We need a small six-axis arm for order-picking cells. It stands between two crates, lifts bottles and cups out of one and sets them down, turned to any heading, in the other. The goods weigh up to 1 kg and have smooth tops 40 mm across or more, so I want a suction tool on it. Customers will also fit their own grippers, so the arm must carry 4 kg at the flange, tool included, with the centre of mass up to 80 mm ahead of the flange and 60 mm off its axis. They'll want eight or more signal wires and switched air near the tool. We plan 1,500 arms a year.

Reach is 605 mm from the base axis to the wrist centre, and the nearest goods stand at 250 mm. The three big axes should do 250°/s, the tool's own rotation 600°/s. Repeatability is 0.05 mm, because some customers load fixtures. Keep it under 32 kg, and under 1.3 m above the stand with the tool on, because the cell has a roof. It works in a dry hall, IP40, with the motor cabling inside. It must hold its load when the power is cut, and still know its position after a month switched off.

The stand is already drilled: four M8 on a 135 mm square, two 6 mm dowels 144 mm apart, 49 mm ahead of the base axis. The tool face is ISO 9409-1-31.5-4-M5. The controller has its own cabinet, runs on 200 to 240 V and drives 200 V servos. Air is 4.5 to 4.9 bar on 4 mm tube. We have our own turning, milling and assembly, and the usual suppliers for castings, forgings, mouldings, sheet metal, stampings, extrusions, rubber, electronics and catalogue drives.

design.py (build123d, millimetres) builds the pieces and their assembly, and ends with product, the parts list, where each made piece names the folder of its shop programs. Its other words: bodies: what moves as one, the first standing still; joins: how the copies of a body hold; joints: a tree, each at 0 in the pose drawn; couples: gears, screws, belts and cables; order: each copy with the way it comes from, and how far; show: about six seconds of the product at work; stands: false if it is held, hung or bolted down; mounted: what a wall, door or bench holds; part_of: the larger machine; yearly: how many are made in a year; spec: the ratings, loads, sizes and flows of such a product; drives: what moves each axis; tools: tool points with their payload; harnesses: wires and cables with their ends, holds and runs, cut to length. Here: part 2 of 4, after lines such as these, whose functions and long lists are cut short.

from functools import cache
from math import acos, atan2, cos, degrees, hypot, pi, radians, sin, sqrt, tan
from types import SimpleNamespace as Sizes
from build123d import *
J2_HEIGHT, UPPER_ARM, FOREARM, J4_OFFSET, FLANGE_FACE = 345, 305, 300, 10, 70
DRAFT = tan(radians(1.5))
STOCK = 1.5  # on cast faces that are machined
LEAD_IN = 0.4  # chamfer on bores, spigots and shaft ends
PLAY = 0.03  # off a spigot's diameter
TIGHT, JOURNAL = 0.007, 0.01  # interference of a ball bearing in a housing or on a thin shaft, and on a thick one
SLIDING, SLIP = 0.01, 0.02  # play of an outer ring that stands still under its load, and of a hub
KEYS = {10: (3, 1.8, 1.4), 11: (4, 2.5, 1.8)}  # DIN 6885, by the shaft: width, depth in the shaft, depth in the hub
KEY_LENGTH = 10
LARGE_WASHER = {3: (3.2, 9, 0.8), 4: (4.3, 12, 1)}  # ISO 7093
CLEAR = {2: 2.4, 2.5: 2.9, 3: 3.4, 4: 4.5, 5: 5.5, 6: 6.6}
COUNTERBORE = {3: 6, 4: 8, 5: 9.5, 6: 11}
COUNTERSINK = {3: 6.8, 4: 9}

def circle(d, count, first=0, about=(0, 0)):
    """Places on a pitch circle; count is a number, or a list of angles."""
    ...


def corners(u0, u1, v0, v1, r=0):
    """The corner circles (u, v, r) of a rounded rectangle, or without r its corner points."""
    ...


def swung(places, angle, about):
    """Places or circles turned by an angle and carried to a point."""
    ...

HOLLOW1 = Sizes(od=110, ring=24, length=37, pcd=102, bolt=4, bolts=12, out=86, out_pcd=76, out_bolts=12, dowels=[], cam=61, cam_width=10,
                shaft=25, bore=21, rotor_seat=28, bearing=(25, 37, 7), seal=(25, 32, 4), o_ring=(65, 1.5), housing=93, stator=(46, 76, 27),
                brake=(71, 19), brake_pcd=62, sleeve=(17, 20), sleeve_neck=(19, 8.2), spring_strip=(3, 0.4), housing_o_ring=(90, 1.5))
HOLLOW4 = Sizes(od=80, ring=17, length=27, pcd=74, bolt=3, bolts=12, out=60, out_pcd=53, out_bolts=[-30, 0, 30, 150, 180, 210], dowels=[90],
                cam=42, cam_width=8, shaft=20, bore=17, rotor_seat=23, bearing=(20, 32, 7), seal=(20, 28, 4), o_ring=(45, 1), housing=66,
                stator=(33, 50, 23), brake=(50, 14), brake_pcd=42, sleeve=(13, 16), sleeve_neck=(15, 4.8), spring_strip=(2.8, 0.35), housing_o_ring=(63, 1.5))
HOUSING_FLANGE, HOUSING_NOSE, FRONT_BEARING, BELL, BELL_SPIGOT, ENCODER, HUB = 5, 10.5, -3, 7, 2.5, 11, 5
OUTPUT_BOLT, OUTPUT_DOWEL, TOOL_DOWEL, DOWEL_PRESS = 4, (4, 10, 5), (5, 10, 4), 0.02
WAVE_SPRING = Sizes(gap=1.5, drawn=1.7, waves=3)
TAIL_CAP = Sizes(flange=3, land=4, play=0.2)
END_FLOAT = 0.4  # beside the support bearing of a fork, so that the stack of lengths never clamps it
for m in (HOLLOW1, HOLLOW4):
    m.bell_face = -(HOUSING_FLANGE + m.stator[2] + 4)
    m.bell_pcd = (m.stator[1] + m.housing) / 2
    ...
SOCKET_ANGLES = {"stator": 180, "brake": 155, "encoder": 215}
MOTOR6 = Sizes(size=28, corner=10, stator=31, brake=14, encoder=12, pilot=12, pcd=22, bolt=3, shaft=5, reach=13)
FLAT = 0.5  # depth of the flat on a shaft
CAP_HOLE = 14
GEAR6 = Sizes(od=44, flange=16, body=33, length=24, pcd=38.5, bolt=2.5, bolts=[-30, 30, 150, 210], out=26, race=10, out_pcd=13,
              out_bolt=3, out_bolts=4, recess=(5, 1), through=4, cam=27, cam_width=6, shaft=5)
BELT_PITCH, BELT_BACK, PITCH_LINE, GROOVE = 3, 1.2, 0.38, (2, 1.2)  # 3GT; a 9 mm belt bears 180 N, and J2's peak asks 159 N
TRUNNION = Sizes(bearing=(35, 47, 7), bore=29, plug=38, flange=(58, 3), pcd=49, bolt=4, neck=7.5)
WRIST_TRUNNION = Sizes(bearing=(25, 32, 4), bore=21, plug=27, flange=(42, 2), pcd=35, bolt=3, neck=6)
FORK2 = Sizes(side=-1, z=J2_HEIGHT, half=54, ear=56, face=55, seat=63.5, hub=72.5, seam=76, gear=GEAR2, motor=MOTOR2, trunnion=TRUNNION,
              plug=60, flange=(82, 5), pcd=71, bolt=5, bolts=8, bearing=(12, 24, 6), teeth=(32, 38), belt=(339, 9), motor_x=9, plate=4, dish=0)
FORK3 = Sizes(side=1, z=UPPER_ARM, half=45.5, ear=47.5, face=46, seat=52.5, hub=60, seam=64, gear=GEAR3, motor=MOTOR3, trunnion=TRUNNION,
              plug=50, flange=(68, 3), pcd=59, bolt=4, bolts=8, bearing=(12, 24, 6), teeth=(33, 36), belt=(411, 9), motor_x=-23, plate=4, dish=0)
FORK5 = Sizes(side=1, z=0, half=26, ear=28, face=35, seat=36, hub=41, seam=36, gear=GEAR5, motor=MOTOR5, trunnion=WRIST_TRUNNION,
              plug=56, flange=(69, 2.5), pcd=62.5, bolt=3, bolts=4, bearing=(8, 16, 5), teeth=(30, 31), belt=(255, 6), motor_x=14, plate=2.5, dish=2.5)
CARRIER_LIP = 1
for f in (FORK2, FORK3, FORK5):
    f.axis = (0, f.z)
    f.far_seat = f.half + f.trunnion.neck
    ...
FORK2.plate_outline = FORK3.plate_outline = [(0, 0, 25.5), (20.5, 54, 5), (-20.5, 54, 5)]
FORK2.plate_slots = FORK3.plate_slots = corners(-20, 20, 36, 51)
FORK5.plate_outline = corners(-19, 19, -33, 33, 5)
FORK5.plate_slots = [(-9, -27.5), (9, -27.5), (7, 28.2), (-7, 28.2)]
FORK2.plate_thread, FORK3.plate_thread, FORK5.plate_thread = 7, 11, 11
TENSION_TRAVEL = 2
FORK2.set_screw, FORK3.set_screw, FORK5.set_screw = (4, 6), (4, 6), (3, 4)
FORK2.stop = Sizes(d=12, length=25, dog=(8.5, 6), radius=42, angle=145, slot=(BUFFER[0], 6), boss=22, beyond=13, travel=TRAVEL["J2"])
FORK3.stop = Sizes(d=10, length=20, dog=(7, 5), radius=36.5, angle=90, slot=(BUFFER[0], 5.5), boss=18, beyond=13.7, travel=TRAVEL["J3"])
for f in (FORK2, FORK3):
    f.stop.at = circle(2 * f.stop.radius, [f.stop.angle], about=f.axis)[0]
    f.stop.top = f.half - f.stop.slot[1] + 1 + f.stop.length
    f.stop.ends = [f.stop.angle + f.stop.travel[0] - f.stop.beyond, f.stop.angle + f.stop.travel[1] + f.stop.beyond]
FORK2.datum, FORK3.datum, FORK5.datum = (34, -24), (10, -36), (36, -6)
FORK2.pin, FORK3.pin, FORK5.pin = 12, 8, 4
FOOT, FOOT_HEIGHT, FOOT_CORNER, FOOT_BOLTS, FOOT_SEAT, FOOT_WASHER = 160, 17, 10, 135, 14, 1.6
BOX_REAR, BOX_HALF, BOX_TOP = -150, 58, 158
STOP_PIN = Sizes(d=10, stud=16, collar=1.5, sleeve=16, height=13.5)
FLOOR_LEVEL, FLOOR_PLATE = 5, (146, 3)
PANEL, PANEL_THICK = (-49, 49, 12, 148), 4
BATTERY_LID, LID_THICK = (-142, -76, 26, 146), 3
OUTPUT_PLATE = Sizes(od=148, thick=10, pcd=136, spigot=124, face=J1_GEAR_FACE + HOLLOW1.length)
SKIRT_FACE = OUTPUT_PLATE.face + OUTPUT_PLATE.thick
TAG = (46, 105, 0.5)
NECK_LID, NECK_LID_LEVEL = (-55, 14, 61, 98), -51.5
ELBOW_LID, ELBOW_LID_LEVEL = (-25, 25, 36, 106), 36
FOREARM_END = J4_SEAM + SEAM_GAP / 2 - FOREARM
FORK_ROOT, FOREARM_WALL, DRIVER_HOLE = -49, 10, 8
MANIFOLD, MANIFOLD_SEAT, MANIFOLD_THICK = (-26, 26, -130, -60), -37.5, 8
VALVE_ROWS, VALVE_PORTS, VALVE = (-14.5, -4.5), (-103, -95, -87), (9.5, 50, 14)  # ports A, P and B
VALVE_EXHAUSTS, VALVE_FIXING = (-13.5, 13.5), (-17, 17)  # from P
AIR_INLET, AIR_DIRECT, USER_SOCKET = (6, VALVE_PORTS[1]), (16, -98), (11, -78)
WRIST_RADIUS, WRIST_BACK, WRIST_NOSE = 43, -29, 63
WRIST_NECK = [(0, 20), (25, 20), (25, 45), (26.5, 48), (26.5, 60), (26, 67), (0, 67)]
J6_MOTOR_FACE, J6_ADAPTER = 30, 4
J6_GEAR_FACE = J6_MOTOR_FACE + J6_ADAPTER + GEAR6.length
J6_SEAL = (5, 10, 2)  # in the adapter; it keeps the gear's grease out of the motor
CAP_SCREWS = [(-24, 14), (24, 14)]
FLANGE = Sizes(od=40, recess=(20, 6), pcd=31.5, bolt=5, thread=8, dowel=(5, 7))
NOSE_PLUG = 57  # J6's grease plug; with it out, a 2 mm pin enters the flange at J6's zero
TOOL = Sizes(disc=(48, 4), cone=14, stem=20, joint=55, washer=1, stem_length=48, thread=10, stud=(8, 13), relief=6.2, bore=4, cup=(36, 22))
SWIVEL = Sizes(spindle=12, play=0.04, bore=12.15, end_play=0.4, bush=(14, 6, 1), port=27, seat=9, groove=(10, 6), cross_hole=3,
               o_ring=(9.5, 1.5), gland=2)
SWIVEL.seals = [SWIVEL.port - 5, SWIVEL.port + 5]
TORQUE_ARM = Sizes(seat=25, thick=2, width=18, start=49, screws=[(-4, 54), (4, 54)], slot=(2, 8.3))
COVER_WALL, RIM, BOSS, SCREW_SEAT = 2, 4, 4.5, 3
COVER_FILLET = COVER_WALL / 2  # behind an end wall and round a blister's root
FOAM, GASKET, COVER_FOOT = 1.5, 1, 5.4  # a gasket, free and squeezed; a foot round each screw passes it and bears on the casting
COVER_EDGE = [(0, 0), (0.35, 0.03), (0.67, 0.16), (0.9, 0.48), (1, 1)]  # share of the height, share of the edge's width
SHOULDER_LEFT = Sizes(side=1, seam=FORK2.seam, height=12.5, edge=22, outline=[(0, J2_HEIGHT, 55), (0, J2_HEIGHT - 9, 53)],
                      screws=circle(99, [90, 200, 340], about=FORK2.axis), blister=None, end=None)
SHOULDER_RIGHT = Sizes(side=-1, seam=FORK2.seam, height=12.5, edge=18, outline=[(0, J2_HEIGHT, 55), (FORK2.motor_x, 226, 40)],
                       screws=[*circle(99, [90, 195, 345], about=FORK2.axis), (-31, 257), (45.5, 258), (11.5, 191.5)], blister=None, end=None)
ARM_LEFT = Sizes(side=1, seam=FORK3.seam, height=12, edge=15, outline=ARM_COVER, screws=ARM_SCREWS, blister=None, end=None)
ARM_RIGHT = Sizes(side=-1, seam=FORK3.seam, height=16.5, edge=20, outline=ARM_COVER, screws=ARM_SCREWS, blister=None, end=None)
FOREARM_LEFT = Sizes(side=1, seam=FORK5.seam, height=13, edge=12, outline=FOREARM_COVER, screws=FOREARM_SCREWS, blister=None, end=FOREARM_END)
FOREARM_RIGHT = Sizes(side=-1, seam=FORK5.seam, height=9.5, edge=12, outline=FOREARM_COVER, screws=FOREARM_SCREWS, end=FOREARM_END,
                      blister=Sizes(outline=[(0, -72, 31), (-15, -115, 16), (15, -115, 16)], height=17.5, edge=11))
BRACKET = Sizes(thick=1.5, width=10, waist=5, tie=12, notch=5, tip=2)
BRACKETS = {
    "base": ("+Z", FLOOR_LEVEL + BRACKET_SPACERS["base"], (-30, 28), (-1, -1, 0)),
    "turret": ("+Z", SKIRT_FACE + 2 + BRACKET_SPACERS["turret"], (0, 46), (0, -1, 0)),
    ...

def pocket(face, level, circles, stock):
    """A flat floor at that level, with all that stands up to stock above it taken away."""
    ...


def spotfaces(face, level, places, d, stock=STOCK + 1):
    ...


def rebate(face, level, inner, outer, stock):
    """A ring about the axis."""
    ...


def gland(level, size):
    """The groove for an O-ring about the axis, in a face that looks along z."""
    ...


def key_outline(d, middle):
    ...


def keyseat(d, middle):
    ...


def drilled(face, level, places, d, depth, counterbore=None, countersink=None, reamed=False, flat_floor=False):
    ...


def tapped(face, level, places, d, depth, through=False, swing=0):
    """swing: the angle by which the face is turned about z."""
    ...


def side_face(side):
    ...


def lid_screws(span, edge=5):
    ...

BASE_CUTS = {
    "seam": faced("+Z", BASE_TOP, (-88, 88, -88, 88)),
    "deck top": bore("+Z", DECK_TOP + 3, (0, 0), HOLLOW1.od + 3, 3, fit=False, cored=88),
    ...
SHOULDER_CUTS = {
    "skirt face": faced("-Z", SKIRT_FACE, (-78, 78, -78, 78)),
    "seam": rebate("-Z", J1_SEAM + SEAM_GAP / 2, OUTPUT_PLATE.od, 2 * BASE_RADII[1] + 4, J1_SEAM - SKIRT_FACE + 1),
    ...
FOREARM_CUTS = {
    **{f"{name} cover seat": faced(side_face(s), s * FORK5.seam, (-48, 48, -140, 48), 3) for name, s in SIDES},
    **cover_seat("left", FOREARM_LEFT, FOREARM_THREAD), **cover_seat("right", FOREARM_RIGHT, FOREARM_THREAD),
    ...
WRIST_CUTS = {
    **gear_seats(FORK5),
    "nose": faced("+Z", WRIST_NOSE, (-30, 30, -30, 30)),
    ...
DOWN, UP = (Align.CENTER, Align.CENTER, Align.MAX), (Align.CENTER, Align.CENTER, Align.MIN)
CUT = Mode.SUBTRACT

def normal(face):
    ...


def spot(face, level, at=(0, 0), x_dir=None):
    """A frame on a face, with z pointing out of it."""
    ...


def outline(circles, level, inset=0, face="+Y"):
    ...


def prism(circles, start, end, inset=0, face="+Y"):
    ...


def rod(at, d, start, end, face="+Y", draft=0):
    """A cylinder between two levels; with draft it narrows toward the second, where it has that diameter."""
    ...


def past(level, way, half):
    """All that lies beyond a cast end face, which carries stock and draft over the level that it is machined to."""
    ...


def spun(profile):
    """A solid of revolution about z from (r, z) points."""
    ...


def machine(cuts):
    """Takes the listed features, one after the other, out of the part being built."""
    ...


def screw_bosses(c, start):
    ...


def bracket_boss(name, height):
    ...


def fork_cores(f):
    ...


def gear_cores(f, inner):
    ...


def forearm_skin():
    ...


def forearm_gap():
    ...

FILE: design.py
@cache
def forearm_room():
    f, rear, out = FORK5, FOREARM_END + FOREARM_WALL, FORK5.seam + 16
    with BuildPart() as room:
        add(prism([(-29.5, rear + 2, 2), (35.5, rear + 4, 4), (27.5, FORK_ROOT - 17, 12), (-27.5, FORK_ROOT - 9, 4)], -26, 29))
        add(prism([(0, 0, 40), (-33.5, rear + 6, 6), (33.5, rear + 6, 6)], -f.far_seat - STOCK, -out))
        add(prism(swung(corners(-21.5, 21.5, -22.5, 22.5, 14.5), f.lean, f.motor_at), -out, out))
        add(prism(corners(-31, 33, rear + 0.3, -97, 6), -20, -out))
        add(prism(corners(*MANIFOLD, 14), -54, -25, 5, "+X"))
        add([*screw_bosses(FOREARM_LEFT, 25), *screw_bosses(FOREARM_RIGHT, 25)], mode=CUT)
        add([bracket_boss("forearm", 24), bracket_boss("fork", 3), bracket_boss("forearm earth", 4)], mode=CUT)
        add(fork_cores(f))
    return room.part


def make_forearm():
    with BuildPart() as forearm:
        add(forearm_skin())
        add(forearm_gap(), mode=CUT)
        add(forearm_room(), mode=CUT)
        machine(FOREARM_CUTS)
    return forearm.part


def wrist_barrel(wall=0, lean=0):
    """The wrist's drum. With lean, its sides draw in toward the rim."""
    r, half = WRIST_RADIUS - wall, FORK5.half - wall
    side = [(0, half), (-WRIST_BACK - 2, half), (r - half * DRAFT, half - lean)] if lean else [(0, half), (r - half * DRAFT, half)]
    drum = spot("+Y", 0) * spun([*side, (r, 0), *[(a, -b) for a, b in side[::-1]]])
    return drum.fillet(3 - wall, [e for e in drum.edges().filter_by(GeomType.CIRCLE) if abs(e.radius - side[-1][0]) < 0.01])


@cache
def wrist_skin():
    with BuildPart() as skin:
        add(wrist_barrel())
        add(spun(WRIST_NECK))
        add([past(WRIST_NOSE, 1, FORK5.half), past(WRIST_BACK, -1, FORK5.half)], mode=CUT)
    return skin.part


@cache
def wrist_room():
    with BuildPart() as room:
        add(prism(corners(-15.5, 15.5, -15.5, 15.5, 11), WRIST_BACK - 8, J6_MOTOR_FACE + 4, face="+Z"))
        add(prism([(-20, -12, 10), (20, -12, 10), (24, 10, 9), (-24, 10, 9)], -21, 4))
        add(prism(corners(-22, 22, -21, 4, 5), WRIST_BACK - 8, -10, face="+Z"))
        add(rod((0, 0), GEAR6.od - 4, J6_MOTOR_FACE + STOCK, WRIST_NOSE + 8, "+Z"))
        add([*gear_cores(FORK5, 21), rod((0, 0), 36, 0, 20), prism(corners(-12.5, 12.5, -25.5, 25.5, 4), 8, 20)])
    return room.part


def make_wrist():
    with BuildPart() as wrist:
        add(wrist_skin())
        add(wrist_room(), mode=CUT)
        machine(WRIST_CUTS)
    return wrist.part


# ================================================================ Moulded covers and their gaskets
def dome(c, shape, wall):
    """The crowned body of a cover or of its blister; with a wall, the room under it."""
    rim = c.seam + GASKET - (1 if wall else 0)
    height = c.seam + GASKET + shape.height - wall - rim
    return Solid.make_loft([outline(shape.outline, c.side * (rim + height * up), wall + (shape.edge - wall / 2) * inward) for up, inward in COVER_EDGE])


def cover_body(c, wall=0):
    """A cover's outside, or with a wall its inside, before screw seats and bosses."""
    with BuildPart() as body:
        add(dome(c, c, wall))
        if c.blister:
            add(dome(c, c.blister, wall))
            crown = next(face for face in body.faces().filter_by(Plane.XZ) if face.inner_wires())
            fillet(crown.inner_wires()[0].edges(), COVER_FILLET + wall)
        if c.end:
            split(bisect_by=Plane((0, c.side * c.seam, c.end + wall), z_dir=(0, -c.side * DRAFT, 1)))
        if c.end and wall:
            arch = body.faces().sort_by(Axis.Z)[0].edges().sort_by(Axis((0, 0, 0), (0, c.side, 0)))[1:]
            fillet(arch, COVER_FILLET)
    return body.part


def screw_wells(face, level, places):
    """The sunk seat and the hole of each cover screw."""
    well = spun([(0, -2), (1.7, -2), (1.7, SCREW_SEAT), (3.1, SCREW_SEAT), (3.6, 22), (0, 22)])
    return [spot(face, level, at) * well for at in places]


def well_bosses(face, level, places):
    boss = spun([(0, -2), (BOSS, -2), (BOSS + 0.6, 22), (0, 22)])
    return [spot(face, level, at) * boss for at in places]


def cover_screws(c):
    return side_face(c.side), c.side * (c.seam + GASKET), c.screws


def cover_feet(c):
    foot = spun([(1.7, -GASKET), (COVER_FOOT / 2 - 0.05, -GASKET), (COVER_FOOT / 2, 0), (1.7, 0)])
    face, level, places = cover_screws(c)
    return [spot(face, level, at) * foot for at in places]


def cover(c):
    with BuildPart() as shell:
        add(cover_body(c))
        add(cover_body(c, COVER_WALL).cut(*well_bosses(*cover_screws(c))), mode=CUT)
        add(screw_wells(*cover_screws(c)), mode=CUT)
        add(cover_feet(c))
    return shell.part


def make_shoulder_cover_left():
    return cover(SHOULDER_LEFT)


def make_shoulder_cover_right():
    return cover(SHOULDER_RIGHT)


def make_arm_cover_left():
    return cover(ARM_LEFT)


def make_arm_cover_right():
    return cover(ARM_RIGHT)


def make_forearm_cover_left():
    return cover(FOREARM_LEFT)


def make_forearm_cover_right():
    return cover(FOREARM_RIGHT)


def cap_body(wall=0):
    with BuildPart() as body:
        add(wrist_barrel(wall, lean=0.6))
        split(bisect_by=Plane.XY.offset(WRIST_BACK + (1 if wall else 0)), keep=Keep.BOTTOM)
    return body.part


def make_wrist_cap():
    with BuildPart() as cap:
        add(cap_body())
        add(cap_body(COVER_WALL).cut(*well_bosses("-Z", WRIST_BACK, CAP_SCREWS)), mode=CUT)
        add(screw_wells("-Z", WRIST_BACK, CAP_SCREWS), mode=CUT)
    return cap.part


def gasket_face(c):
    """In the plane of the seam."""
    level = c.side * c.seam
    with BuildPart() as sheet:
        add(prism(c.outline, level, level + c.side))
        if c.end:
            split(bisect_by=Plane.XY.offset(c.end))
    with BuildPart() as window:
        add(prism(c.outline, level - 2, level + 2, RIM))
        if c.end:
            split(bisect_by=Plane.XY.offset(c.end + RIM))
        add([rod(at, 2 * BOSS + 0.8, level - 3, level + 3) for at in c.screws], mode=CUT)
    cut = sheet.part.cut(window.part, *[rod(at, COVER_FOOT + 0.2, level - 3, level + 3) for at in c.screws])
    return cut.faces().sort_by(Axis.Y)[0 if c.side > 0 else -1]


def gasket(c):
    """Closed-cell foam at its free thickness; the cover squeezes it by a third."""
    with BuildPart() as seal:
        extrude(gasket_face(c), FOAM, (0, c.side, 0))
    return seal.part


def make_shoulder_gasket_left():
    return gasket(SHOULDER_LEFT)


def make_shoulder_gasket_right():
    return gasket(SHOULDER_RIGHT)


def make_arm_gasket_left():
    return gasket(ARM_LEFT)


def make_arm_gasket_right():
    return gasket(ARM_RIGHT)


def make_forearm_gasket_left():
    return gasket(FOREARM_LEFT)


def make_forearm_gasket_right():
    return gasket(FOREARM_RIGHT)


# ================================================================ Turned pieces
def round_piece(start, outside, inside=(), **cuts):
    """Outside and inside are steps (diameter, z where it ends), from start upward; two diameters make a cone."""
    return Sizes(start=start, end=outside[-1][1], outside=outside, inside=list(inside) or [(0, outside[-1][1])],
                 cuts={name.replace("_", " "): c for name, c in cuts.items()})


def steps(start, rows):
    line = []
    for d, end in rows:
        first, last = d if isinstance(d, tuple) else (d, d)
        line += [p for p in ((first / 2, start), (last / 2, end)) if p not in line]
        start = end
    return line


def half_section(t):
    """The (r, z) corners of a turned piece, with a lead-in on each square outer corner."""
    plain, found = steps(t.start, t.outside) + steps(t.start, t.inside)[::-1], []
    for a, b, c in zip(plain[-1:] + plain, plain, plain[1:] + plain[:1]):
        before, after = Vector(b) - Vector(a), Vector(c) - Vector(b)
        if b[0] and min(before.length, after.length) > 0.2 and before.normalized().cross(after.normalized()).Z > 0.99:
            size = LEAD_IN if min(before.length, after.length) > 1.2 else LEAD_IN / 2
            found += [tuple(Vector(b) + way.normalized() * size)[:2] for way in (-before, after)]
        else:
            found.append(b)
    return found


def turned(t):
    with BuildPart() as piece:
        with BuildSketch(Plane.XZ):
            Polygon(*half_section(t), align=None)
        revolve(axis=Axis.Z)
        machine(t.cuts)
    return piece.part


def flat(d, start, end):
    """For a set screw or a D-shaped bore."""
    return Sizes(kind="face", face="+X", level=d / 2 - FLAT, span=(-d / 2, d / 2, start, end), stock=1, narrow=True)


def socket_notch(m, floor, depth, reach):
    return pocket("-Z", floor, corners(-m.housing / 2 - 6, reach - m.stator[1] / 2, -9, 9, 3), depth)


def motor_housing(m):
    spring_seat = FRONT_BEARING + m.bearing[2] + WAVE_SPRING.gap
    return round_piece(m.bell_face, [(m.housing - PLAY, -HOUSING_FLANGE), (m.od, 0), (m.out - PLAY, 1), (m.bearing[1] + 6, HOUSING_NOSE)],
                       [(m.stator[1], -HOUSING_FLANGE), (m.stator[1] - 5, FRONT_BEARING), (m.bearing[1] + SLIDING, spring_seat),
                        (m.shaft + 5.5, HOUSING_NOSE - m.seal[2]), (m.seal[1], HOUSING_NOSE)],
                       flange_holes=drilled("+Z", 0, circle(m.pcd, m.bolts), CLEAR[m.bolt], HOUSING_FLANGE + 0.5),
                       keeper_threads=tapped("+Z", 0, circle(m.pcd, 2, 15), 3, HOUSING_FLANGE + 1),
                       seal_groove=gland(0, m.housing_o_ring),
                       bell_screws=tapped("-Z", m.bell_face, circle(m.bell_pcd, 4, 45), 3, 7),
                       socket_notch=socket_notch(m, m.bell_face + 7, 7, 5))


def end_bell(m):
    """The brake's spigot clamps the bearing's outer ring against the lip."""
    top = m.bell_face + BELL_SPIGOT
    return round_piece(m.brake_face, [(m.housing - 0.5, m.bell_face), (m.stator[1] - 2 * PLAY, top)],
                       [(m.bearing[1] + SLIDING, m.rear_bearing + m.bearing[2]), (m.bearing[1] - 4, top)],
                       screw_holes=drilled("-Z", m.brake_face, circle(m.bell_pcd, 4, 45), CLEAR[3], BELL + 0.5),
                       brake_screws=tapped("-Z", m.brake_face, circle(m.brake_pcd, 3), 3, 6), earth_screw=tapped("-Z", m.brake_face, [m.earth_at], 3, BELL + 1.2, through=True),
                       socket_notch=socket_notch(m, top + 0.5, BELL + BELL_SPIGOT + 1, 0.5))


def rotor_shaft(m):
    """It runs on past the cam into a second lip seal, which keeps the gear's grease out of its bore."""
    cam, brake, encoder = m.set_screws
    slip, seat, rear, end = m.shaft - SLIP, m.shaft + JOURNAL, m.rear_bearing, m.length + m.seal[2] - 1
    return round_piece(m.tail, [(slip, rear), ((slip, seat), rear + 1), (seat, rear + m.bearing[2]), (m.rotor_seat - PLAY, FRONT_BEARING),
                                (seat, HOUSING_NOSE), ((seat, slip), HOUSING_NOSE + 1), (slip, end)], [(m.bore, end)],
                       cam_flat=flat(m.shaft, cam - 3.5, cam + 3.5), tail_flat=flat(m.shaft, m.tail - 1, brake + 2.5))


def cable_sleeve(m):
    """Its neck is pressed through the driven wall until the barb springs out behind it; its tail turns in the tail cap."""
    (neck, grip), wall = m.sleeve_neck, m.length + m.seal[2]
    barb, root = neck + 0.7, wall + grip
    return round_piece(m.cap_end - 0.5, [(m.sleeve[1], wall), (barb, root + 0.4), ((barb, neck - 0.3), root + 1.5)], [(m.sleeve[0], root + 1.5)],
                       neck=rebate("+Z", wall, neck + 0.08, barb + 0.1, grip))


def tail_cap(m):
    back, under, cup = m.encoder_back, m.encoder_back - TAIL_CAP.flange, m.shaft + 15
    notch = swung(corners(cup / 2 + 0.5, m.brake[0] / 2 + 6, -m.brake[0] / 2 - 3, m.brake[0] / 2 + 3, 5.5), SOCKET_ANGLES["encoder"], (0, 0))
    return round_piece(m.cap_end, [(cup, under), (m.brake[0] - 1, back), (cup - 2 - PLAY, back + 1)], [(m.sleeve[1] + TAIL_CAP.play, m.tail - 1), (m.shaft + 10, back + 1)],
                       screw_holes=drilled("+Z", back, circle(m.brake_pcd, 2, 90), CLEAR[3], TAIL_CAP.flange + 0.5),
                       socket_flat=pocket("+Z", under - 0.3, notch, TAIL_CAP.flange + 1))


def carrier(f):
    """The bearings' outer rings slide in, and are shut in between its lip and the floor of the gear's recess."""
    g, top = f.gear, f.seat + f.flange[1]
    sunk = dict(countersink=COUNTERSINK[g.out_bolt]) if f.dish else dict(counterbore=(COUNTERBORE[g.out_bolt], g.out_bolt + 0.5))
    return round_piece(f.inner_bearing, [(g.recess[0] - PLAY, f.face), (f.plug - PLAY, f.seat), (f.flange[0], top), (g.recess[0], f.hub)],
                       [(f.bearing[1] + SLIDING, f.hub - CARRIER_LIP), (g.through, f.hub)],
                       output_holes=drilled("+Z", top, circle(g.out_pcd, g.out_bolts), CLEAR[g.out_bolt], top - f.face + 0.5, **sunk),
                       flange_holes=drilled("+Z", top, circle(f.pcd, f.bolts, 180 / f.bolts), CLEAR[f.bolt], f.flange[1] + 0.5))


def input_shaft(f):
    """Cam and pulley each sit against a shoulder: on keys at J2 and J3, on flats at J5."""
    (start, end), g, (d, _, width) = f.shaft_ends, f.gear, f.bearing
    stub, slip, seat = g.shaft - SLIP, d - SLIP, d + TIGHT
    if f.keys:
        drive = dict(cam_keyseat=keyseat(g.shaft, f.keys[0]), pulley_keyseat=keyseat(g.shaft, f.keys[1]))
    else:
        drive = dict(cam_flat=flat(g.shaft, start - 1, f.cam_shoulder), pulley_flat=flat(g.shaft, f.hub + 1, end + 2))
    return round_piece(start, [(stub, f.cam_shoulder), (slip, f.inner_bearing), ((slip, seat), f.inner_bearing + 0.5), (seat, f.inner_bearing + width),
                               (d + 2, f.outer_bearing), (seat, f.outer_bearing + width - 0.5), ((seat, slip), f.outer_bearing + width), (slip, f.hub + 0.5), (stub, end)],
                       end_thread=tapped("-Z", start, [(0, 0)], g.end_screw, 2.5 * g.end_screw), **drive)


def trunnion(t):
    """z = 0 is the inner link's side."""
    top = t.neck + t.flange[1]
    return round_piece(-t.bearing[2], [(t.bearing[0] + JOURNAL, END_FLOAT), (t.plug - PLAY, t.neck), (t.flange[0], top)], [(t.bore, top - 2), ((t.bore, t.bore + 4), top)],
                       flange_holes=drilled("+Z", top, circle(t.pcd, 4, 45), CLEAR[t.bolt], t.flange[1] + 0.5))


def pulley_radius(teeth):
    return round(teeth * BELT_PITCH / (2 * pi) - PITCH_LINE, 2)


def pulley(f, driven):
    teeth, d = f.teeth[driven], f.gear.shaft if driven else f.motor.shaft
    r, dish = pulley_radius(teeth), f.dish * driven
    seat = f.pulley_width - dish
    screw_at = f.pulley_width - max(seat / 2, 3)
    blank = round_piece(0, [(2 * r + 4, 1), (2 * r, f.pulley_width)], [*[(f.gear.recess[0] + 1, dish)] * bool(dish), (d, f.pulley_width)],
                        set_screw=tapped("+X", r, [(0, screw_at)], f.set_screw[0], r - d / 2 + 2, through=True))
    return Sizes(**vars(blank), teeth=teeth, radius=r, bore=d, screw_at=screw_at, keyway=d in KEYS and (KEYS[d][0], d / 2 + KEYS[d][2]))


def toothed(p):
    with BuildPart() as wheel:
        add(turned(p))
        with BuildSketch(Plane.XY.offset(1)):
            with PolarLocations(p.radius - GROOVE[1] + 2, p.teeth):
                SlotOverall(4, GROOVE[0])
        extrude(amount=p.end, mode=CUT)
        if p.keyway:
            Box(*p.keyway[::-1], p.end, align=(Align.MIN, Align.CENTER, Align.MIN), mode=CUT)
    return wheel.part


PLATE_TOP = SKIRT_FACE + 2
TURRET_PLATE = round_piece(
    OUTPUT_PLATE.face - 2, [(OUTPUT_PLATE.od, SKIRT_FACE), (OUTPUT_PLATE.spigot - 2 * PLAY, PLATE_TOP)],
    [(HOLLOW1.out, OUTPUT_PLATE.face), (HOLLOW1.seal[1], OUTPUT_PLATE.face + HOLLOW1.seal[2]), (HOLLOW1.sleeve_neck[0], PLATE_TOP)],
    gear_holes=drilled("+Z", PLATE_TOP, circle(HOLLOW1.out_pcd, HOLLOW1.out_bolts), CLEAR[4], 12.5, counterbore=(COUNTERBORE[4], 4.5)),
    rim_holes=drilled("+Z", SKIRT_FACE, SHOULDER_CUTS["plate screws"].places, CLEAR[5], 12.5),
    bracket_screw=tapped("+Z", PLATE_TOP, [BRACKETS["turret"][2]], 3, 9.5))
ADAPTER_TOP = J6_MOTOR_FACE + J6_ADAPTER
ADAPTER = round_piece(
    J6_MOTOR_FACE, [(GEAR6.od - PLAY, ADAPTER_TOP)], [(MOTOR6.pilot, ADAPTER_TOP - J6_SEAL[2] + 0.2), (J6_SEAL[1], ADAPTER_TOP)],
    motor_holes=drilled("+Z", ADAPTER_TOP, circle(MOTOR6.pcd, 4, 45), CLEAR[3], J6_ADAPTER + 0.2, countersink=COUNTERSINK[3]),
    gear_holes=drilled("+Z", ADAPTER_TOP, circle(GEAR6.pcd, GEAR6.bolts), CLEAR[GEAR6.bolt], J6_ADAPTER + 0.2))
FLANGE_BACK = J6_GEAR_FACE - FLANGE_FACE
TOOL_FLANGE = round_piece(
    FLANGE_BACK - 2.5, [(FLANGE.od - 0.02, 0)], [(GEAR6.out, FLANGE_BACK), (0, -FLANGE.recess[1]), (FLANGE.recess[0], 0)],
    gear_holes=drilled("+Z", -FLANGE.recess[1], circle(GEAR6.out_pcd, GEAR6.out_bolts), CLEAR[3], 6.5, counterbore=(COUNTERBORE[3], 3.2)),
    tool_threads=tapped("+Z", 0, circle(FLANGE.pcd, 4, 45), FLANGE.bolt, FLANGE.thread),
    dowel_hole=drilled("+Z", 0, circle(FLANGE.pcd, 1), *FLANGE.dowel, reamed=True),
    pin_hole=drilled("-X", -FLANGE.od / 2, [(0, NOSE_PLUG - FLANGE_FACE)], 2, 3))
STEM_TOP = TOOL.joint + TOOL.washer
STEM_END = STEM_TOP + TOOL.stem_length
TOOL_CONE = round_piece(
    -3, [(FLANGE.recess[0] - PLAY, 0), TOOL.disc, ((TOOL.disc[0], TOOL.stem), TOOL.cone), (SWIVEL.spindle - SWIVEL.play, STEM_TOP)],
    air_groove=rebate("+Z", SWIVEL.port - SWIVEL.groove[1] / 2, SWIVEL.groove[0], SWIVEL.spindle, SWIVEL.groove[1]),
    **{f"seal_groove_{k}": rebate("+Z", z - SWIVEL.gland / 2, SWIVEL.o_ring[0], SWIVEL.spindle, SWIVEL.gland) for k, z in enumerate(SWIVEL.seals, 1)},
    screw_holes=drilled("+Z", TOOL.cone, circle(FLANGE.pcd, 4, 45), CLEAR[5], TOOL.cone + 0.5, counterbore=(10.8, TOOL.cone - TOOL.disc[1])),
    stem_thread=tapped("+Z", STEM_TOP, [(0, 0)], TOOL.stud[0], TOOL.stud[1] + 2.5), air_way=drilled("+Z", STEM_TOP, [(0, 0)], TOOL.bore, STEM_TOP - SWIVEL.port + 2),
    dowel_hole=drilled("-Z", 0, circle(FLANGE.pcd, 1), TOOL_DOWEL[0] - DOWEL_PRESS, TOOL_DOWEL[2] + 0.5, reamed=True),
    cross_hole=drilled("+X", SWIVEL.spindle / 2, [(0, SWIVEL.port)], SWIVEL.cross_hole, SWIVEL.spindle / 2))
SWIVEL_ENDS, BUSH_SEAT = (TOOL.cone + SWIVEL.end_play + SWIVEL.bush[2], TOOL.joint - SWIVEL.bush[2]), SWIVEL.bush[1] - SWIVEL.bush[2]
TOOL_SWIVEL = round_piece(
    SWIVEL_ENDS[0], [(TOOL.stem, SWIVEL_ENDS[1])], [(SWIVEL.bush[0], SWIVEL_ENDS[0] + BUSH_SEAT), (SWIVEL.bore, SWIVEL_ENDS[1] - BUSH_SEAT), (SWIVEL.bush[0], SWIVEL_ENDS[1])],
    port_seat=spotfaces("+X", SWIVEL.seat, [(0, SWIVEL.port)], 10), port=tapped("+X", SWIVEL.seat, [(0, SWIVEL.port)], 5, 5))
TOOL_STEM = round_piece(
    STEM_TOP - TOOL.stud[1], [(TOOL.stud[0], STEM_TOP - 3), (TOOL.relief, STEM_TOP), (TOOL.stem, STEM_END)], [(TOOL.bore, STEM_END)],
    cup_thread=tapped("+Z", STEM_END, [(0, 0)], TOOL.thread, 11))


def make_j1_motor_housing():
    return turned(motor_housing(HOLLOW1))


def make_j1_end_bell():
    return turned(end_bell(HOLLOW1))


def make_j1_tail_cap():
    return turned(tail_cap(HOLLOW1))


def make_j1_rotor_shaft():
    return turned(rotor_shaft(HOLLOW1))


def make_j1_cable_sleeve():
    return turned(cable_sleeve(HOLLOW1))


def make_j4_motor_housing():
    return turned(motor_housing(HOLLOW4))


def make_j4_end_bell():
    return turned(end_bell(HOLLOW4))


def make_j4_tail_cap():
    return turned(tail_cap(HOLLOW4))


def make_j4_rotor_shaft():
    return turned(rotor_shaft(HOLLOW4))


def make_j4_cable_sleeve():
    return turned(cable_sleeve(HOLLOW4))


def make_j2_carrier():
    return turned(carrier(FORK2))


def make_j2_input_shaft():
    return turned(input_shaft(FORK2))


def make_j2_motor_pulley():
    return toothed(pulley(FORK2, driven=False))


def make_j2_gear_pulley():
    return toothed(pulley(FORK2, driven=True))


def make_j3_carrier():
    return turned(carrier(FORK3))


def make_j3_input_shaft():
    return turned(input_shaft(FORK3))


def make_j3_motor_pulley():
    return toothed(pulley(FORK3, driven=False))


def make_j3_gear_pulley():
    return toothed(pulley(FORK3, driven=True))


def make_j5_carrier():
    return turned(carrier(FORK5))


def make_j5_input_shaft():
    return turned(input_shaft(FORK5))


def make_j5_motor_pulley():
    return toothed(pulley(FORK5, driven=False))


def make_j5_gear_pulley():
    return toothed(pulley(FORK5, driven=True))

def make_trunnion():
    return turned(trunnion(TRUNNION))


def make_j5_trunnion():
    return turned(trunnion(WRIST_TRUNNION))


def make_output_plate():
    return turned(TURRET_PLATE)


def make_j6_adapter():
    return turned(ADAPTER)


def make_tool_flange():
    return turned(TOOL_FLANGE)


def make_tool_cone():
    return turned(TOOL_CONE)


def make_tool_swivel():
    return turned(TOOL_SWIVEL)


def make_tool_stem():
    return turned(TOOL_STEM)


# ================================================================ Flat pieces
def flat_piece(face, level, thick, circles, **cuts):
    """A plate that lies on that face of its link."""
    return Sizes(face=face, level=level, thick=thick, top=level + thick * (1 if face[0] == "+" else -1), circles=circles,
                 cuts={name.replace("_", " "): c for name, c in cuts.items()})


def plate(p):
    with BuildPart() as piece:
        if len(p.circles) == 1:
            add(rod(p.circles[0][:2], 2 * p.circles[0][2], p.level, p.top, p.face))
        else:
            extrude(Face(outline(p.circles, p.level, face=p.face)), p.thick, normal(p.face))
        machine(p.cuts)
    return piece.part


def square(side, about):
    return corners(about[0] - side / 2, about[0] + side / 2, about[1] - side / 2, about[1] + side / 2)


# Rear panel and what it carries
MAIN_SOCKET = Sizes(at=(-14, 52), flange=50, screws=40, shell=40, length=22, pockets=[(5, 31.5, 7.5), (-6, 20.5, 5.6)])
SIGNAL_SOCKET = Sizes(at=(27, 66), flange=29, screws=22, shell=21, length=16, pockets=[(0, 18.4, 5.6)])
AIR_UNIONS, PANEL_EARTH = [(29, 29.5), (18.5, 43)], (-34, 83)
BOARD, BOARD_AT, BOARD_SPACER = (68, 42, 1.6), (0, 113), 5
BOARD_HOLES = corners(-30, 30, -17, 17)
PANEL_FACE = BOX_REAR - PANEL_THICK
BATTERY_AT, BATTERY_SCREWS = (-111, 88), 68
CONNECTOR_PANEL = flat_piece(
    "-X", BOX_REAR, PANEL_THICK, corners(*PANEL, 5), screw_holes=drilled("-X", PANEL_FACE, lid_screws(PANEL), CLEAR[3], 5),
    main_hole=drilled("-X", PANEL_FACE, [MAIN_SOCKET.at], MAIN_SOCKET.shell + 0.5, 5), main_screws=tapped("-X", PANEL_FACE, square(MAIN_SOCKET.screws, MAIN_SOCKET.at), 3, 5),
    signal_hole=drilled("-X", PANEL_FACE, [SIGNAL_SOCKET.at], SIGNAL_SOCKET.shell + 0.5, 5),
    signal_screws=tapped("-X", PANEL_FACE, square(SIGNAL_SOCKET.screws, SIGNAL_SOCKET.at), 3, 5), air_holes=drilled("-X", PANEL_FACE, AIR_UNIONS, 8.5, 5),
    board_screws=tapped("-X", PANEL_FACE, swung(BOARD_HOLES, 0, BOARD_AT), 3, 5), earth_screw=tapped("-X", PANEL_FACE, [PANEL_EARTH], 4, 5.5))
SIDE_LID = flat_piece(
    "+Y", BOX_HALF, LID_THICK, corners(*BATTERY_LID, 6), screw_holes=drilled("+Y", BOX_HALF + LID_THICK, lid_screws(BATTERY_LID), CLEAR[3], 4),
    holder_screws=tapped("+Y", BOX_HALF + LID_THICK, circle(BATTERY_SCREWS, 2, 90, BATTERY_AT), 3, 4))
FLOOR = flat_piece(
    "-Z", FLOOR_LEVEL, FLOOR_PLATE[1], [(0, 0, FLOOR_PLATE[0] / 2)], screw_holes=drilled("+Z", FLOOR_LEVEL, BASE_CUTS["floor screws"].places, CLEAR[3], 4),
    bracket_screw=tapped("+Z", FLOOR_LEVEL, [BRACKETS["base"][2]], 3, 4.5))
UNDER_LID = flat_piece(
    "+X", ELBOW_LID_LEVEL, 2, corners(*ELBOW_LID, 6), screw_holes=drilled("-X", ELBOW_LID_LEVEL, lid_screws(ELBOW_LID), CLEAR[3], 3))
NECK_PLATE = flat_piece("-Y", NECK_LID_LEVEL, 1.5, corners(*NECK_LID, 6), screw_holes=drilled("+Y", NECK_LID_LEVEL, lid_screws(NECK_LID), CLEAR[3], 3))
MANIFOLD_TOP = MANIFOLD_SEAT - MANIFOLD_THICK
OUTLETS = [(y, z) for y in VALVE_ROWS for z in VALVE_PORTS[::2]]
EXHAUSTS, VALVE_SCREWS = ([(y, VALVE_PORTS[1] + z) for y in VALVE_ROWS for z in pair] for pair in (VALVE_EXHAUSTS, VALVE_FIXING))
AIR_MANIFOLD = flat_piece(
    "-X", MANIFOLD_SEAT, MANIFOLD_THICK, corners(*MANIFOLD, 5),
    screw_holes=drilled("-X", MANIFOLD_TOP, FOREARM_CUTS["manifold screws"].places, CLEAR[3], 8.5, counterbore=(COUNTERBORE[3], 3)),
    outlets=tapped("-X", MANIFOLD_TOP, [*OUTLETS, AIR_DIRECT], 5, 9.6), socket_thread=tapped("-X", MANIFOLD_TOP, [USER_SOCKET], 12, 11.5),
    inlet=tapped("+X", MANIFOLD_SEAT, [AIR_INLET], 5, 4.2), valve_feeds=drilled("+X", MANIFOLD_SEAT, [(y, VALVE_PORTS[1]) for y in VALVE_ROWS], 2.5, 5),
    valve_screws=tapped("+X", MANIFOLD_SEAT, VALVE_SCREWS, 2, 4.8), exhausts=tapped("-X", MANIFOLD_TOP, EXHAUSTS, 3, MANIFOLD_THICK + 1),
    gallery=drilled("-Y", MANIFOLD[0], [(MANIFOLD_SEAT - 4.8, VALVE_PORTS[1])], 2.5, AIR_INLET[0] - MANIFOLD[0]),
    gallery_plug=tapped("-Y", MANIFOLD[0], [(MANIFOLD_SEAT - 4.8, VALVE_PORTS[1])], 3, 5))


def motor_plate(f):
    m = f.motor
    return flat_piece("+Z", 0, f.plate, f.plate_outline, pilot=drilled("+Z", f.plate, [(0, 0)], m.pilot + 0.2, f.plate + 1),
                      motor_holes=drilled("+Z", f.plate, circle(m.pcd, 4, 45), CLEAR[m.bolt], f.plate + 1, countersink=COUNTERSINK[m.bolt]))


def slotted_plate(f):
    with BuildPart() as piece:
        add(plate(motor_plate(f)))
        with BuildSketch():
            with Locations(*f.plate_slots):
                SlotCenterToCenter(TENSION_TRAVEL, CLEAR[f.motor.bolt], rotation=90)
        extrude(amount=f.plate, mode=CUT)
    return piece.part


def make_motor_plate():
    return slotted_plate(FORK2)


def make_j5_motor_plate():
    return slotted_plate(FORK5)


def make_connector_panel():
    return plate(CONNECTOR_PANEL)


def make_battery_lid():
    return plate(SIDE_LID)


def make_floor_plate():
    return plate(FLOOR)


def make_elbow_lid():
    return plate(UNDER_LID)


def make_neck_lid():
    return plate(NECK_PLATE)


def make_air_manifold():
    return plate(AIR_MANIFOLD)


def make_cable_bracket():
    b = BRACKET
    with BuildPart() as bracket:
        with BuildSketch() as blank:
            Circle(b.width / 2)
            Rectangle(b.tie + b.notch / 2 + b.tip, b.width, align=(Align.MIN, Align.CENTER))
            with Locations((b.tie, b.width / 2), (b.tie, -b.width / 2)):
                Rectangle(b.notch, b.width - b.waist, mode=CUT)
            fillet([corner for corner in blank.vertices() if corner.X > 1], 0.8)
            Circle(CLEAR[3] / 2, mode=CUT)
        extrude(amount=b.thick)
    return bracket.part


ARM_SLOT = FLANGE_FACE + SWIVEL.port
ARM_TOP = TORQUE_ARM.seat + TORQUE_ARM.thick
ARM_STRIP = flat_piece("+X", TORQUE_ARM.seat, TORQUE_ARM.thick, corners(-TORQUE_ARM.width / 2, TORQUE_ARM.width / 2, TORQUE_ARM.start, ARM_SLOT + 9, 3),
                       screw_holes=drilled("+X", ARM_TOP, TORQUE_ARM.screws, CLEAR[3], 3, countersink=COUNTERSINK[3]))


def make_torque_arm():
    with BuildPart() as arm:
        add(plate(ARM_STRIP))
        with BuildSketch(Plane.YZ.offset(TORQUE_ARM.seat)):
            with Locations((0, ARM_SLOT)):
                SlotCenterToCenter(*TORQUE_ARM.slot, rotation=90)
        extrude(amount=TORQUE_ARM.thick, mode=CUT)
    return arm.part


def make_tag():
    """It hangs by the hole at the origin."""
    with BuildPart() as tag:
        with BuildSketch():
            with Locations((0, 4.5)):
                RectangleRounded(*TAG[:2], 3, align=(Align.CENTER, Align.MAX))
            Circle(1.5, mode=CUT)
        extrude(amount=TAG[2])
    return tag.part


def make_backup_board():
    with BuildPart() as board:
        with BuildSketch():
            Rectangle(*BOARD[:2])
            with Locations(*BOARD_HOLES):
                Circle(1.6, mode=CUT)
        extrude(amount=BOARD[2])
    return board.part


# ================================================================ Bought pieces
def revolved(profile, *cuts):
    with BuildPart() as piece:
        with BuildSketch(Plane.XZ):
            Polygon(*profile, align=None)
        revolve(axis=Axis.Z)
        machine(dict(enumerate(cuts)))
    return piece.part


def ring(bore_d, d, start, end, *cuts):
    return revolved(corners(bore_d / 2, d / 2, start, end), *cuts)


@cache
def screw(name):
    """A socket screw by its standard name."""
    standard, size = name.split(" M")
    d, length = map(float, size.split("x"))
    r = {2: 1.9, 2.5: 2.25, 3: 2.75, 4: 3.5, 5: 4.25, 6: 5, 8: 6.5, 10: 8}[d]
    head = {"ISO4762": [(d / 2, 0), (r, 0), (r, 0.9 * d), (0.9 * r, d)], "ISO7380": [(d / 2, 0), (0.95 * d, 0), (0.87 * d, 0.22 * d), (0.45 * d, 0.55 * d)],
            "ISO10642": [(d / 2, -0.62 * d), (1.12 * d, 0)], "ISO4026": [(d / 2, 0)]}[standard]
    with BuildPart() as piece:
        add(spun([(0, -length), (0.38 * d, -length), (d / 2, 0.12 * d - length), *head, (0, head[-1][1])]))
        with BuildSketch(Plane.XY.offset(head[-1][1])):
            RegularPolygon((0.45 if standard == "ISO4762" else 0.32) * d, 6)
        extrude(amount=-0.4 * d, mode=CUT)
    return piece.part


def stop_screw(s):
    """ISO 4028"""
    with BuildPart() as piece:
        add(stepped(-s.length, [(s.dog[0], s.dog[1] - s.length), (s.d, 0)]))
        with BuildSketch():
            RegularPolygon(s.d / 4, 6, major_radius=False)
        extrude(amount=-0.6 * s.d, mode=CUT)
    return piece.part


def foot_bolt():  # drawn down to the sole, without the length that lies in the stand
    with BuildPart() as bolt:
        add(screw("ISO4762 M8x30"))
        split(bisect_by=Plane.XY.offset(-FOOT_SEAT - FOOT_WASHER))
    return bolt.part


def bearing_ring(size, outer):
    d, od, width = size
    r, back = d / 2 + 0.16 * (od - d) + (0.05 if outer else 0), (od if outer else d) / 2
    return revolved([(back, 0), (r, 0), *race(r, width / 2, 0.4), (r, width), (back, width)])


def lip_seal(size):
    r, out, width = size[0] / 2, size[1] / 2, size[2]
    return revolved([(r + 0.6, 0), (out, 0), (out, width), (out - 1, width), (out - 1, 1), (r + 1.4, 1), (r + 1, width - 0.5), (r, width - 0.5), (r, width - 1.5)])


def o_ring(size):
    with BuildPart() as seal:
        Torus((size[0] + size[1]) / 2, size[1] / 2)
    return seal.part


def wave_spring(m):
    """Its crests lie on z = 0; its troughs are drawn into the bearing that they press."""
    (width, thick), out = m.spring_strip, m.bearing[1] / 2 - 0.2
    swing = (WAVE_SPRING.drawn - thick) / 2
    rims = [Edge.make_spline([Vector(r * cos(a), r * sin(a), swing * (cos(WAVE_SPRING.waves * a) - 1)) for a in map(radians, range(0, 360, 15))], periodic=True)
            for r in (out - width, out)]
    with BuildPart() as spring:
        add(Solid.extrude(Face.make_surface_from_curves(*rims), (0, 0, -thick)))
    return spring.part


def diamond_pin(d, length, shank):
    """Its head bears on two lands on the x axis. Along y, the way to the pilot, it is relieved, and enters a hole that lies 0.06 mm off."""
    head, land, slope = (d - PLAY) / 2, d / 4, tan(radians(30))
    waist = land + 2 * slope * sqrt(head ** 2 - (land / 2) ** 2)
    with BuildPart() as pin:
        add(spun([(0, 0), (0.4 * d, 0), (d / 2, 0.1 * d), (d / 2, shank), (head, shank), (head, length - 0.2 * d), (0.35 * d, length), (0, length)]))
        with BuildSketch(Plane.XY.offset(shank)):
            Circle(d)
            Polygon((waist / 2 / slope, 0), (0, waist / 2), (-waist / 2 / slope, 0), (0, -waist / 2), align=None, mode=CUT)
        extrude(amount=length - shank, mode=CUT)
    return pin.part


def parallel_key(d, middle=0):
    """As it lies in its shaft."""
    width, deep, _ = KEYS[d]
    with BuildPart() as key:
        add(prism(key_outline(d, middle), d / 2 - deep, d / 2 - deep + width, face="+X"))
    return key.part


def large_washer(d):
    return ring(*LARGE_WASHER[d][:2], 0, LARGE_WASHER[d][2])


def hole_plug(d):
    rib = (d - 0.2, d + 0.4)
    return stepped(-4.5, [(rib, -3), (rib, -1.5), (d + 0.1, 0)])


def cap_plug():
    return stepped(-1.5, [((CAP_HOLE - 0.4, CAP_HOLE + 1), -1), (CAP_HOLE + 0.6, 0), (CAP_HOLE + 3, 0.5)])


def flanged_bush():
    d, length, flange = SWIVEL.bush
    return stepped(flange - length, [(d + 0.06, 0), (TOOL.stem, flange)], SWIVEL.spindle)


def stop_pin():
    p = STOP_PIN
    with BuildPart() as pin:
        add(stepped(-p.stud, [(p.d, 0), (p.sleeve, p.collar), (p.d, p.height)]))
        with BuildSketch(Plane.XY.offset(p.height)):
            RegularPolygon(p.d / 4, 6, major_radius=False)
        extrude(amount=-4, mode=CUT)
    return pin.part


def race(r, z, size):
    """The vee of a raceway, going up."""
    return [(r, z - size), (r + size, z), (r, z + size)]


def set_screw_hole(d, z):
    return drilled("+X", d / 2 + 5, [(0, z)], 3, 6)


def hat_flexspline(m):
    """Flexible hat with the output bearing's outer ring; J1's is tapped, J4's drilled."""
    r, cam = m.out / 2, m.cam / 2
    return revolved([(r, 0), (m.od / 2, 0), (m.od / 2, m.ring), (r + 0.05, m.ring), *race(r + 0.05, m.ring / 2 + 2, 3)[::-1], (r + 0.05, 2.3), (cam + 0.7, 2.3),
                     (cam + 0.7, m.cam_end), (cam + 0.1, m.cam_end), (cam + 0.1, 1.5), (r, 1.5)],
                    drilled("+Z", m.ring, circle(m.pcd, m.bolts), m.bolt if m is HOLLOW1 else CLEAR[m.bolt], m.ring),
                    drilled("+Z", m.ring, circle(m.pcd, 2, 15), CLEAR[3], m.ring, counterbore=(5.7, m.ring - KEEPER_SEAT)))


def hat_circular_spline(m):
    r, cam, teeth = (m.out - PLAY) / 2, m.cam / 2, m.cam_end - m.cam_width
    inside, cord = m.o_ring
    return revolved([(cam + 2, 3.5), (r, 3.5), *race(r, m.ring / 2 + 2, 3), (r, m.length), (cam + 0.8, m.length), (cam + 0.8, teeth), (cam + 2, teeth)],
                    drilled("+Z", m.length, circle(m.out_pcd, m.out_bolts), OUTPUT_BOLT, 10),
                    rebate("+Z", m.length - 0.75 * cord, inside - 0.4 * cord, inside + 2.4 * cord, cord),
                    *[drilled("+Z", m.length, [at], OUTPUT_DOWEL[0], OUTPUT_DOWEL[1] - OUTPUT_DOWEL[2] + 0.5) for at in circle(m.out_pcd, m.dowels)])


def hat_cam(m):
    r, face = m.shaft / 2, m.cam_end - m.cam_width
    return revolved([(r, face - HUB), (r + 4.5, face - HUB), (r + 4.5, face), (m.cam / 2, face), (m.cam / 2, m.cam_end), (r, m.cam_end)],
                    set_screw_hole(m.shaft, m.set_screws[0]))


KEEPER_SEAT = 11.5
# The phases of all six motors are plugged with Micro-Fit 3.0, 600 V.
PLUGS = {"Micro-Fit 2x2": (6.9, 6.9, 6), "Micro-Fit 1x4": (12.9, 3.9, 6), "JST PH 2": (5.8, 4.5, 4.5), "JST PHD 2x5": (11.8, 5, 4.5),
         **{f"JST GH {pins}": (1.25 * (pins + 1), 4.2, 3) for pins in (3, 8, 12, 14)}}  # along the row, across it, depth


def socket(place, plug, depth):
    """Adds a header for that plug to the part being built; place is its mouth."""
    width, height, inside = PLUGS[plug]
    with Locations(place):
        Box(width + 2, height + 0.8, depth, align=DOWN)
        Box(width + 0.2, height + 0.2, inside, align=DOWN, mode=CUT)


def hollow_sockets(m):
    """J4's phases lie in one row, so that their header passes the module's bore in the elbow."""
    def at(part, r, z):
        return Rot(0, 0, SOCKET_ANGLES[part]) * spot("-Z", z, (r, 0), (0, 1, 0))
    return {"stator": (at("stator", m.bell_pcd / 2, m.brake_face), "Micro-Fit 2x2" if m is HOLLOW1 else "Micro-Fit 1x4"),
            "brake": (at("brake", m.brake[0] / 2 + 2.5, m.encoder_face + 1), "JST PH 2"),
            "encoder": (at("encoder", m.brake[0] / 2 - 4, m.encoder_back - 3), "JST GH 12")}


def frameless_stator(m):
    (r, out), top = (m.stator[0] / 2, m.stator[1] / 2 - 0.02), -HOUSING_FLANGE
    end = top - m.stator[2]
    with BuildPart() as stator:
        add(spun([(r + 2, end), (out - 2, end), (out - 2, end + 4), (out, end + 4), (out, top), (r + 2, top), (r + 2, top - 4), (r, top - 4), (r, end + 4), (r + 2, end + 4)]))
        with Locations((-out, 0, end + 0.5)):
            Box(10, 6, 3)
        socket(*hollow_sockets(m)["stator"], BELL + 6)
    return stator.part


def frameless_rotor(m):
    top, r = -HOUSING_FLANGE - 3, m.stator[0] / 2 - 0.5
    with BuildPart() as rotor:
        with BuildSketch(Plane.XY.offset(top)):
            Circle(r)
            Circle(m.rotor_seat / 2 + 0.01, mode=CUT)
            with PolarLocations(r, 10):
                Rectangle(3, 1.5, mode=CUT)
        extrude(amount=6 - m.stator[2])
    return rotor.part


def ring_brake(m):
    r, out, top, spigot = m.shaft / 2, m.brake[0] / 2, m.brake_face, (m.bearing[1] - PLAY) / 2
    with BuildPart() as brake:
        add(revolved([(r + 5, m.encoder_face), (out, m.encoder_face), (out, top), (spigot, top), (spigot, m.rear_bearing), (spigot - 2, m.rear_bearing),
                      (spigot - 2, top - 2), (out - 7.5, top - 2), (out - 7.5, top - 5), (r + 5, top - 5)],
                     drilled("-Z", m.encoder_face, circle(m.brake_pcd, 3), CLEAR[3], m.brake[1], counterbore=(COUNTERBORE[3], m.brake[1] - 7)),
                     drilled("-Z", m.encoder_face, circle(m.brake_pcd, 2, 90), 3, 6.5)))
        socket(*hollow_sockets(m)["brake"], 7)
    return brake.part


def hub_disc(m, start, disc, radius, screw_at, nose=()):
    r = m.shaft / 2
    return revolved([(r, start), (r + 4.4, start), (r + 4.4, disc[0]), (radius, disc[0]), (radius, disc[1]), *(nose or [(r, disc[1])])], set_screw_hole(m.shaft, screw_at))


def brake_disc(m):
    """Its hub butts on the rear bearing's inner ring, which sets the air gap."""
    r, top = m.shaft / 2, m.brake_face - 2.2
    return hub_disc(m, m.encoder_face - HUB, (top - 2.6, top), m.brake[0] / 2 - 8, m.set_screws[1], [(r + 1.5, top), (r + 1.5, m.rear_bearing), (r, m.rear_bearing)])


def ring_encoder(m):
    r, out, back = m.shaft / 2, m.brake[0] / 2 - 0.5, m.encoder_back
    with BuildPart() as encoder:
        add(revolved([(r + 5, back + 1.2), (r + 6.5, back + 1.2), (r + 6.5, back), (out, back), (out, m.encoder_face), (out - 7, m.encoder_face),
                      (out - 7, back + 2.5), (r + 5, back + 2.5)], drilled("-Z", back, circle(m.brake_pcd, 2, 90), CLEAR[3], ENCODER)))
        socket(*hollow_sockets(m)["encoder"], 4)
    return encoder.part


def encoder_disc(m):
    return hub_disc(m, m.tail, (m.encoder_back + 3, m.encoder_back + 4.5), m.brake[0] / 2 - 8.5, m.set_screws[2])


def servo_sockets(m):
    """Phases and earth have a plug to themselves; the brake shares the encoder's."""
    back, apart = -(m.stator + m.brake + m.encoder) - 1, min(m.size / 4 - 1, 8)
    return {"power": (spot("-Z", back, (apart, 0), (0, 1, 0)), "Micro-Fit 2x2"),
            "encoder": (spot("-Z", back, (-apart, 0), (0, 1, 0)), "JST GH 8" if m is MOTOR6 else "JST GH 14")}


def servo_section(m, top, length, less=0):
    with BuildSketch(Plane.XY.offset(top)) as frame:
        RectangleRounded(m.size - less, m.size - less, m.corner)
    extrude(frame.sketch, -length)


def servo_stator(m):
    with BuildPart() as stator:
        servo_section(m, 0, m.stator)
        Cylinder((m.pilot - PLAY) / 2, 2, align=UP)
        add([rod((0, 0), m.shaft + 0.1, 3, -m.stator, "+Z"), rod((0, 0), m.size / 2 + 1, -7, 4 - m.stator, "+Z")], mode=CUT)
        machine({"screws": drilled("+Z", 0, circle(m.pcd, 4, 45), m.bolt, 2.5 * m.bolt)})
    return stator.part


def servo_brake(m):
    with BuildPart() as brake:
        servo_section(m, -m.stator, m.brake, 1)
        add([rod((0, 0), m.shaft + 1, -m.stator, -m.stator - m.brake, "+Z"), rod((0, 0), 0.7 * m.size + 1, -m.stator - 2, -m.stator - 5, "+Z")], mode=CUT)
    return brake.part


def servo_encoder(m):
    top = -m.stator - m.brake
    with BuildPart() as encoder:
        servo_section(m, top, m.encoder, 2)
        chamfer(encoder.faces().sort_by(Axis.Z)[0].edges(), 1.5)
        add(rod((0, 0), 0.6 * m.size + 2, top, top - 6, "+Z"), mode=CUT)
        for place, plug in servo_sockets(m).values():
            socket(place, plug, 3)
    return encoder.part


def servo_rotor(m):
    """Shaft, magnets, brake disc and code disc."""
    brake, code = -m.stator, -m.stator - m.brake
    rows = [(0.6 * m.size, code - 3), (m.shaft, brake - 4.7), (0.7 * m.size, brake - 2.3), (m.shaft, brake + 4.3), (m.size / 2, -7.3), (m.shaft - 0.02, m.reach)]
    with BuildPart() as rotor:
        add(stepped(code - 4, rows))
        if m.shaft in KEYS:
            add(parallel_key(m.shaft, m.reach - 1 - KEY_LENGTH / 2))
        else:
            machine({"flat": flat(m.shaft, min(6, m.reach / 2), m.reach)})
    return rotor.part


def cup_circular_spline(g):
    """The rigid ring, in one with the output bearing's outer ring and the rear cap."""
    r, cam, back, mouth = g.out / 2 + 0.05, g.cam / 2, -g.length, g.shaft / 2 + 0.5 if g is GEAR6 else CAP_HOLE / 2
    teeth = back + 2 + g.cam_width
    return revolved([(mouth, back), ((g.od - PLAY) / 2, back), ((g.od - PLAY) / 2, back + g.flange), (g.body / 2 - 0.2, back + g.flange), (g.body / 2 - 0.2, -3), (r, -3),
                     *race(r, -g.race / 2 - 1.5, 2)[::-1], (r, -g.race - 0.5), (cam + 1.5, -g.race - 0.5), (cam + 1.5, teeth), (cam + 0.7, teeth), (cam + 0.7, back + 1), (mouth, back + 1)],
                    drilled("-Z", back, circle(g.pcd, g.bolts), CLEAR[g.bolt], g.flange))


def cup_flexspline(g):
    """The flexible cup on the output flange."""
    r, cam, lip, (d, deep) = (g.out - PLAY) / 2, g.cam / 2, 2 - g.length, g.recess
    return revolved([(g.through / 2, -g.race - 1.6), (cam + 0.1, -g.race - 1.6), (cam + 0.1, lip), (cam + 0.6, lip), (cam + 0.6, -g.race - 1), (r - 4, -g.race - 1), (r - 4, -g.race),
                     (r, -g.race), *race(r, -g.race / 2 - 1.5, 2), (r, 0), (d / 2, 0), (d / 2, -deep - 0.1), (g.through / 2, -deep - 0.1)],
                    drilled("+Z", 0, circle(g.out_pcd, g.out_bolts), g.out_bolt, g.race - 1))


def cup_cam(g):
    rear = 2 - g.length
    with BuildPart() as cam:
        add(rod((0, 0), g.cam, rear, rear + g.cam_width, "+Z"))
        if g is not GEAR6:
            add(rod((0, 0), g.hub[0], rear, rear + g.hub[1], "+Z"))
            add(rod((0, 0), CAP_HOLE, rear, rear + g.sunk, "+Z"), mode=CUT)
        with BuildSketch(Plane.XY.offset(rear)):
            Circle(g.shaft / 2)
            if g.shaft in KEYS:
                Rectangle(g.shaft / 2 + KEYS[g.shaft][2], KEYS[g.shaft][0], align=(Align.MIN, Align.CENTER))
            else:
                with Locations((g.shaft / 2 - FLAT + 0.02, 0)):
                    Rectangle(1, g.shaft, align=(Align.MIN, Align.CENTER), mode=CUT)
        extrude(amount=g.length, mode=CUT)
    return cam.part


def belt(f):
    """Drawn by its back, about the motor's axis."""
    wheels = [(0, 0, pulley_radius(f.teeth[0]) + 0.02), (0, f.centres, pulley_radius(f.teeth[1]) + 0.02)]
    with BuildPart() as band:
        add(prism(wheels, 0, f.belt[1] - 0.2, -BELT_BACK, "+Z"))
        add(prism(wheels, 0, f.belt[1], face="+Z"), mode=CUT)
    return band.part


def stepped(start, rows, bore_d=0):
    return revolved([(bore_d / 2, start), *steps(start, rows), (bore_d / 2, rows[-1][1])])


def hexagon(flats, height, bore_d):
    with BuildPart() as nut:
        with BuildSketch():
            RegularPolygon(flats / 2, 6, major_radius=False)
            Circle(bore_d / 2, mode=CUT)
        extrude(amount=height)
    return nut.part
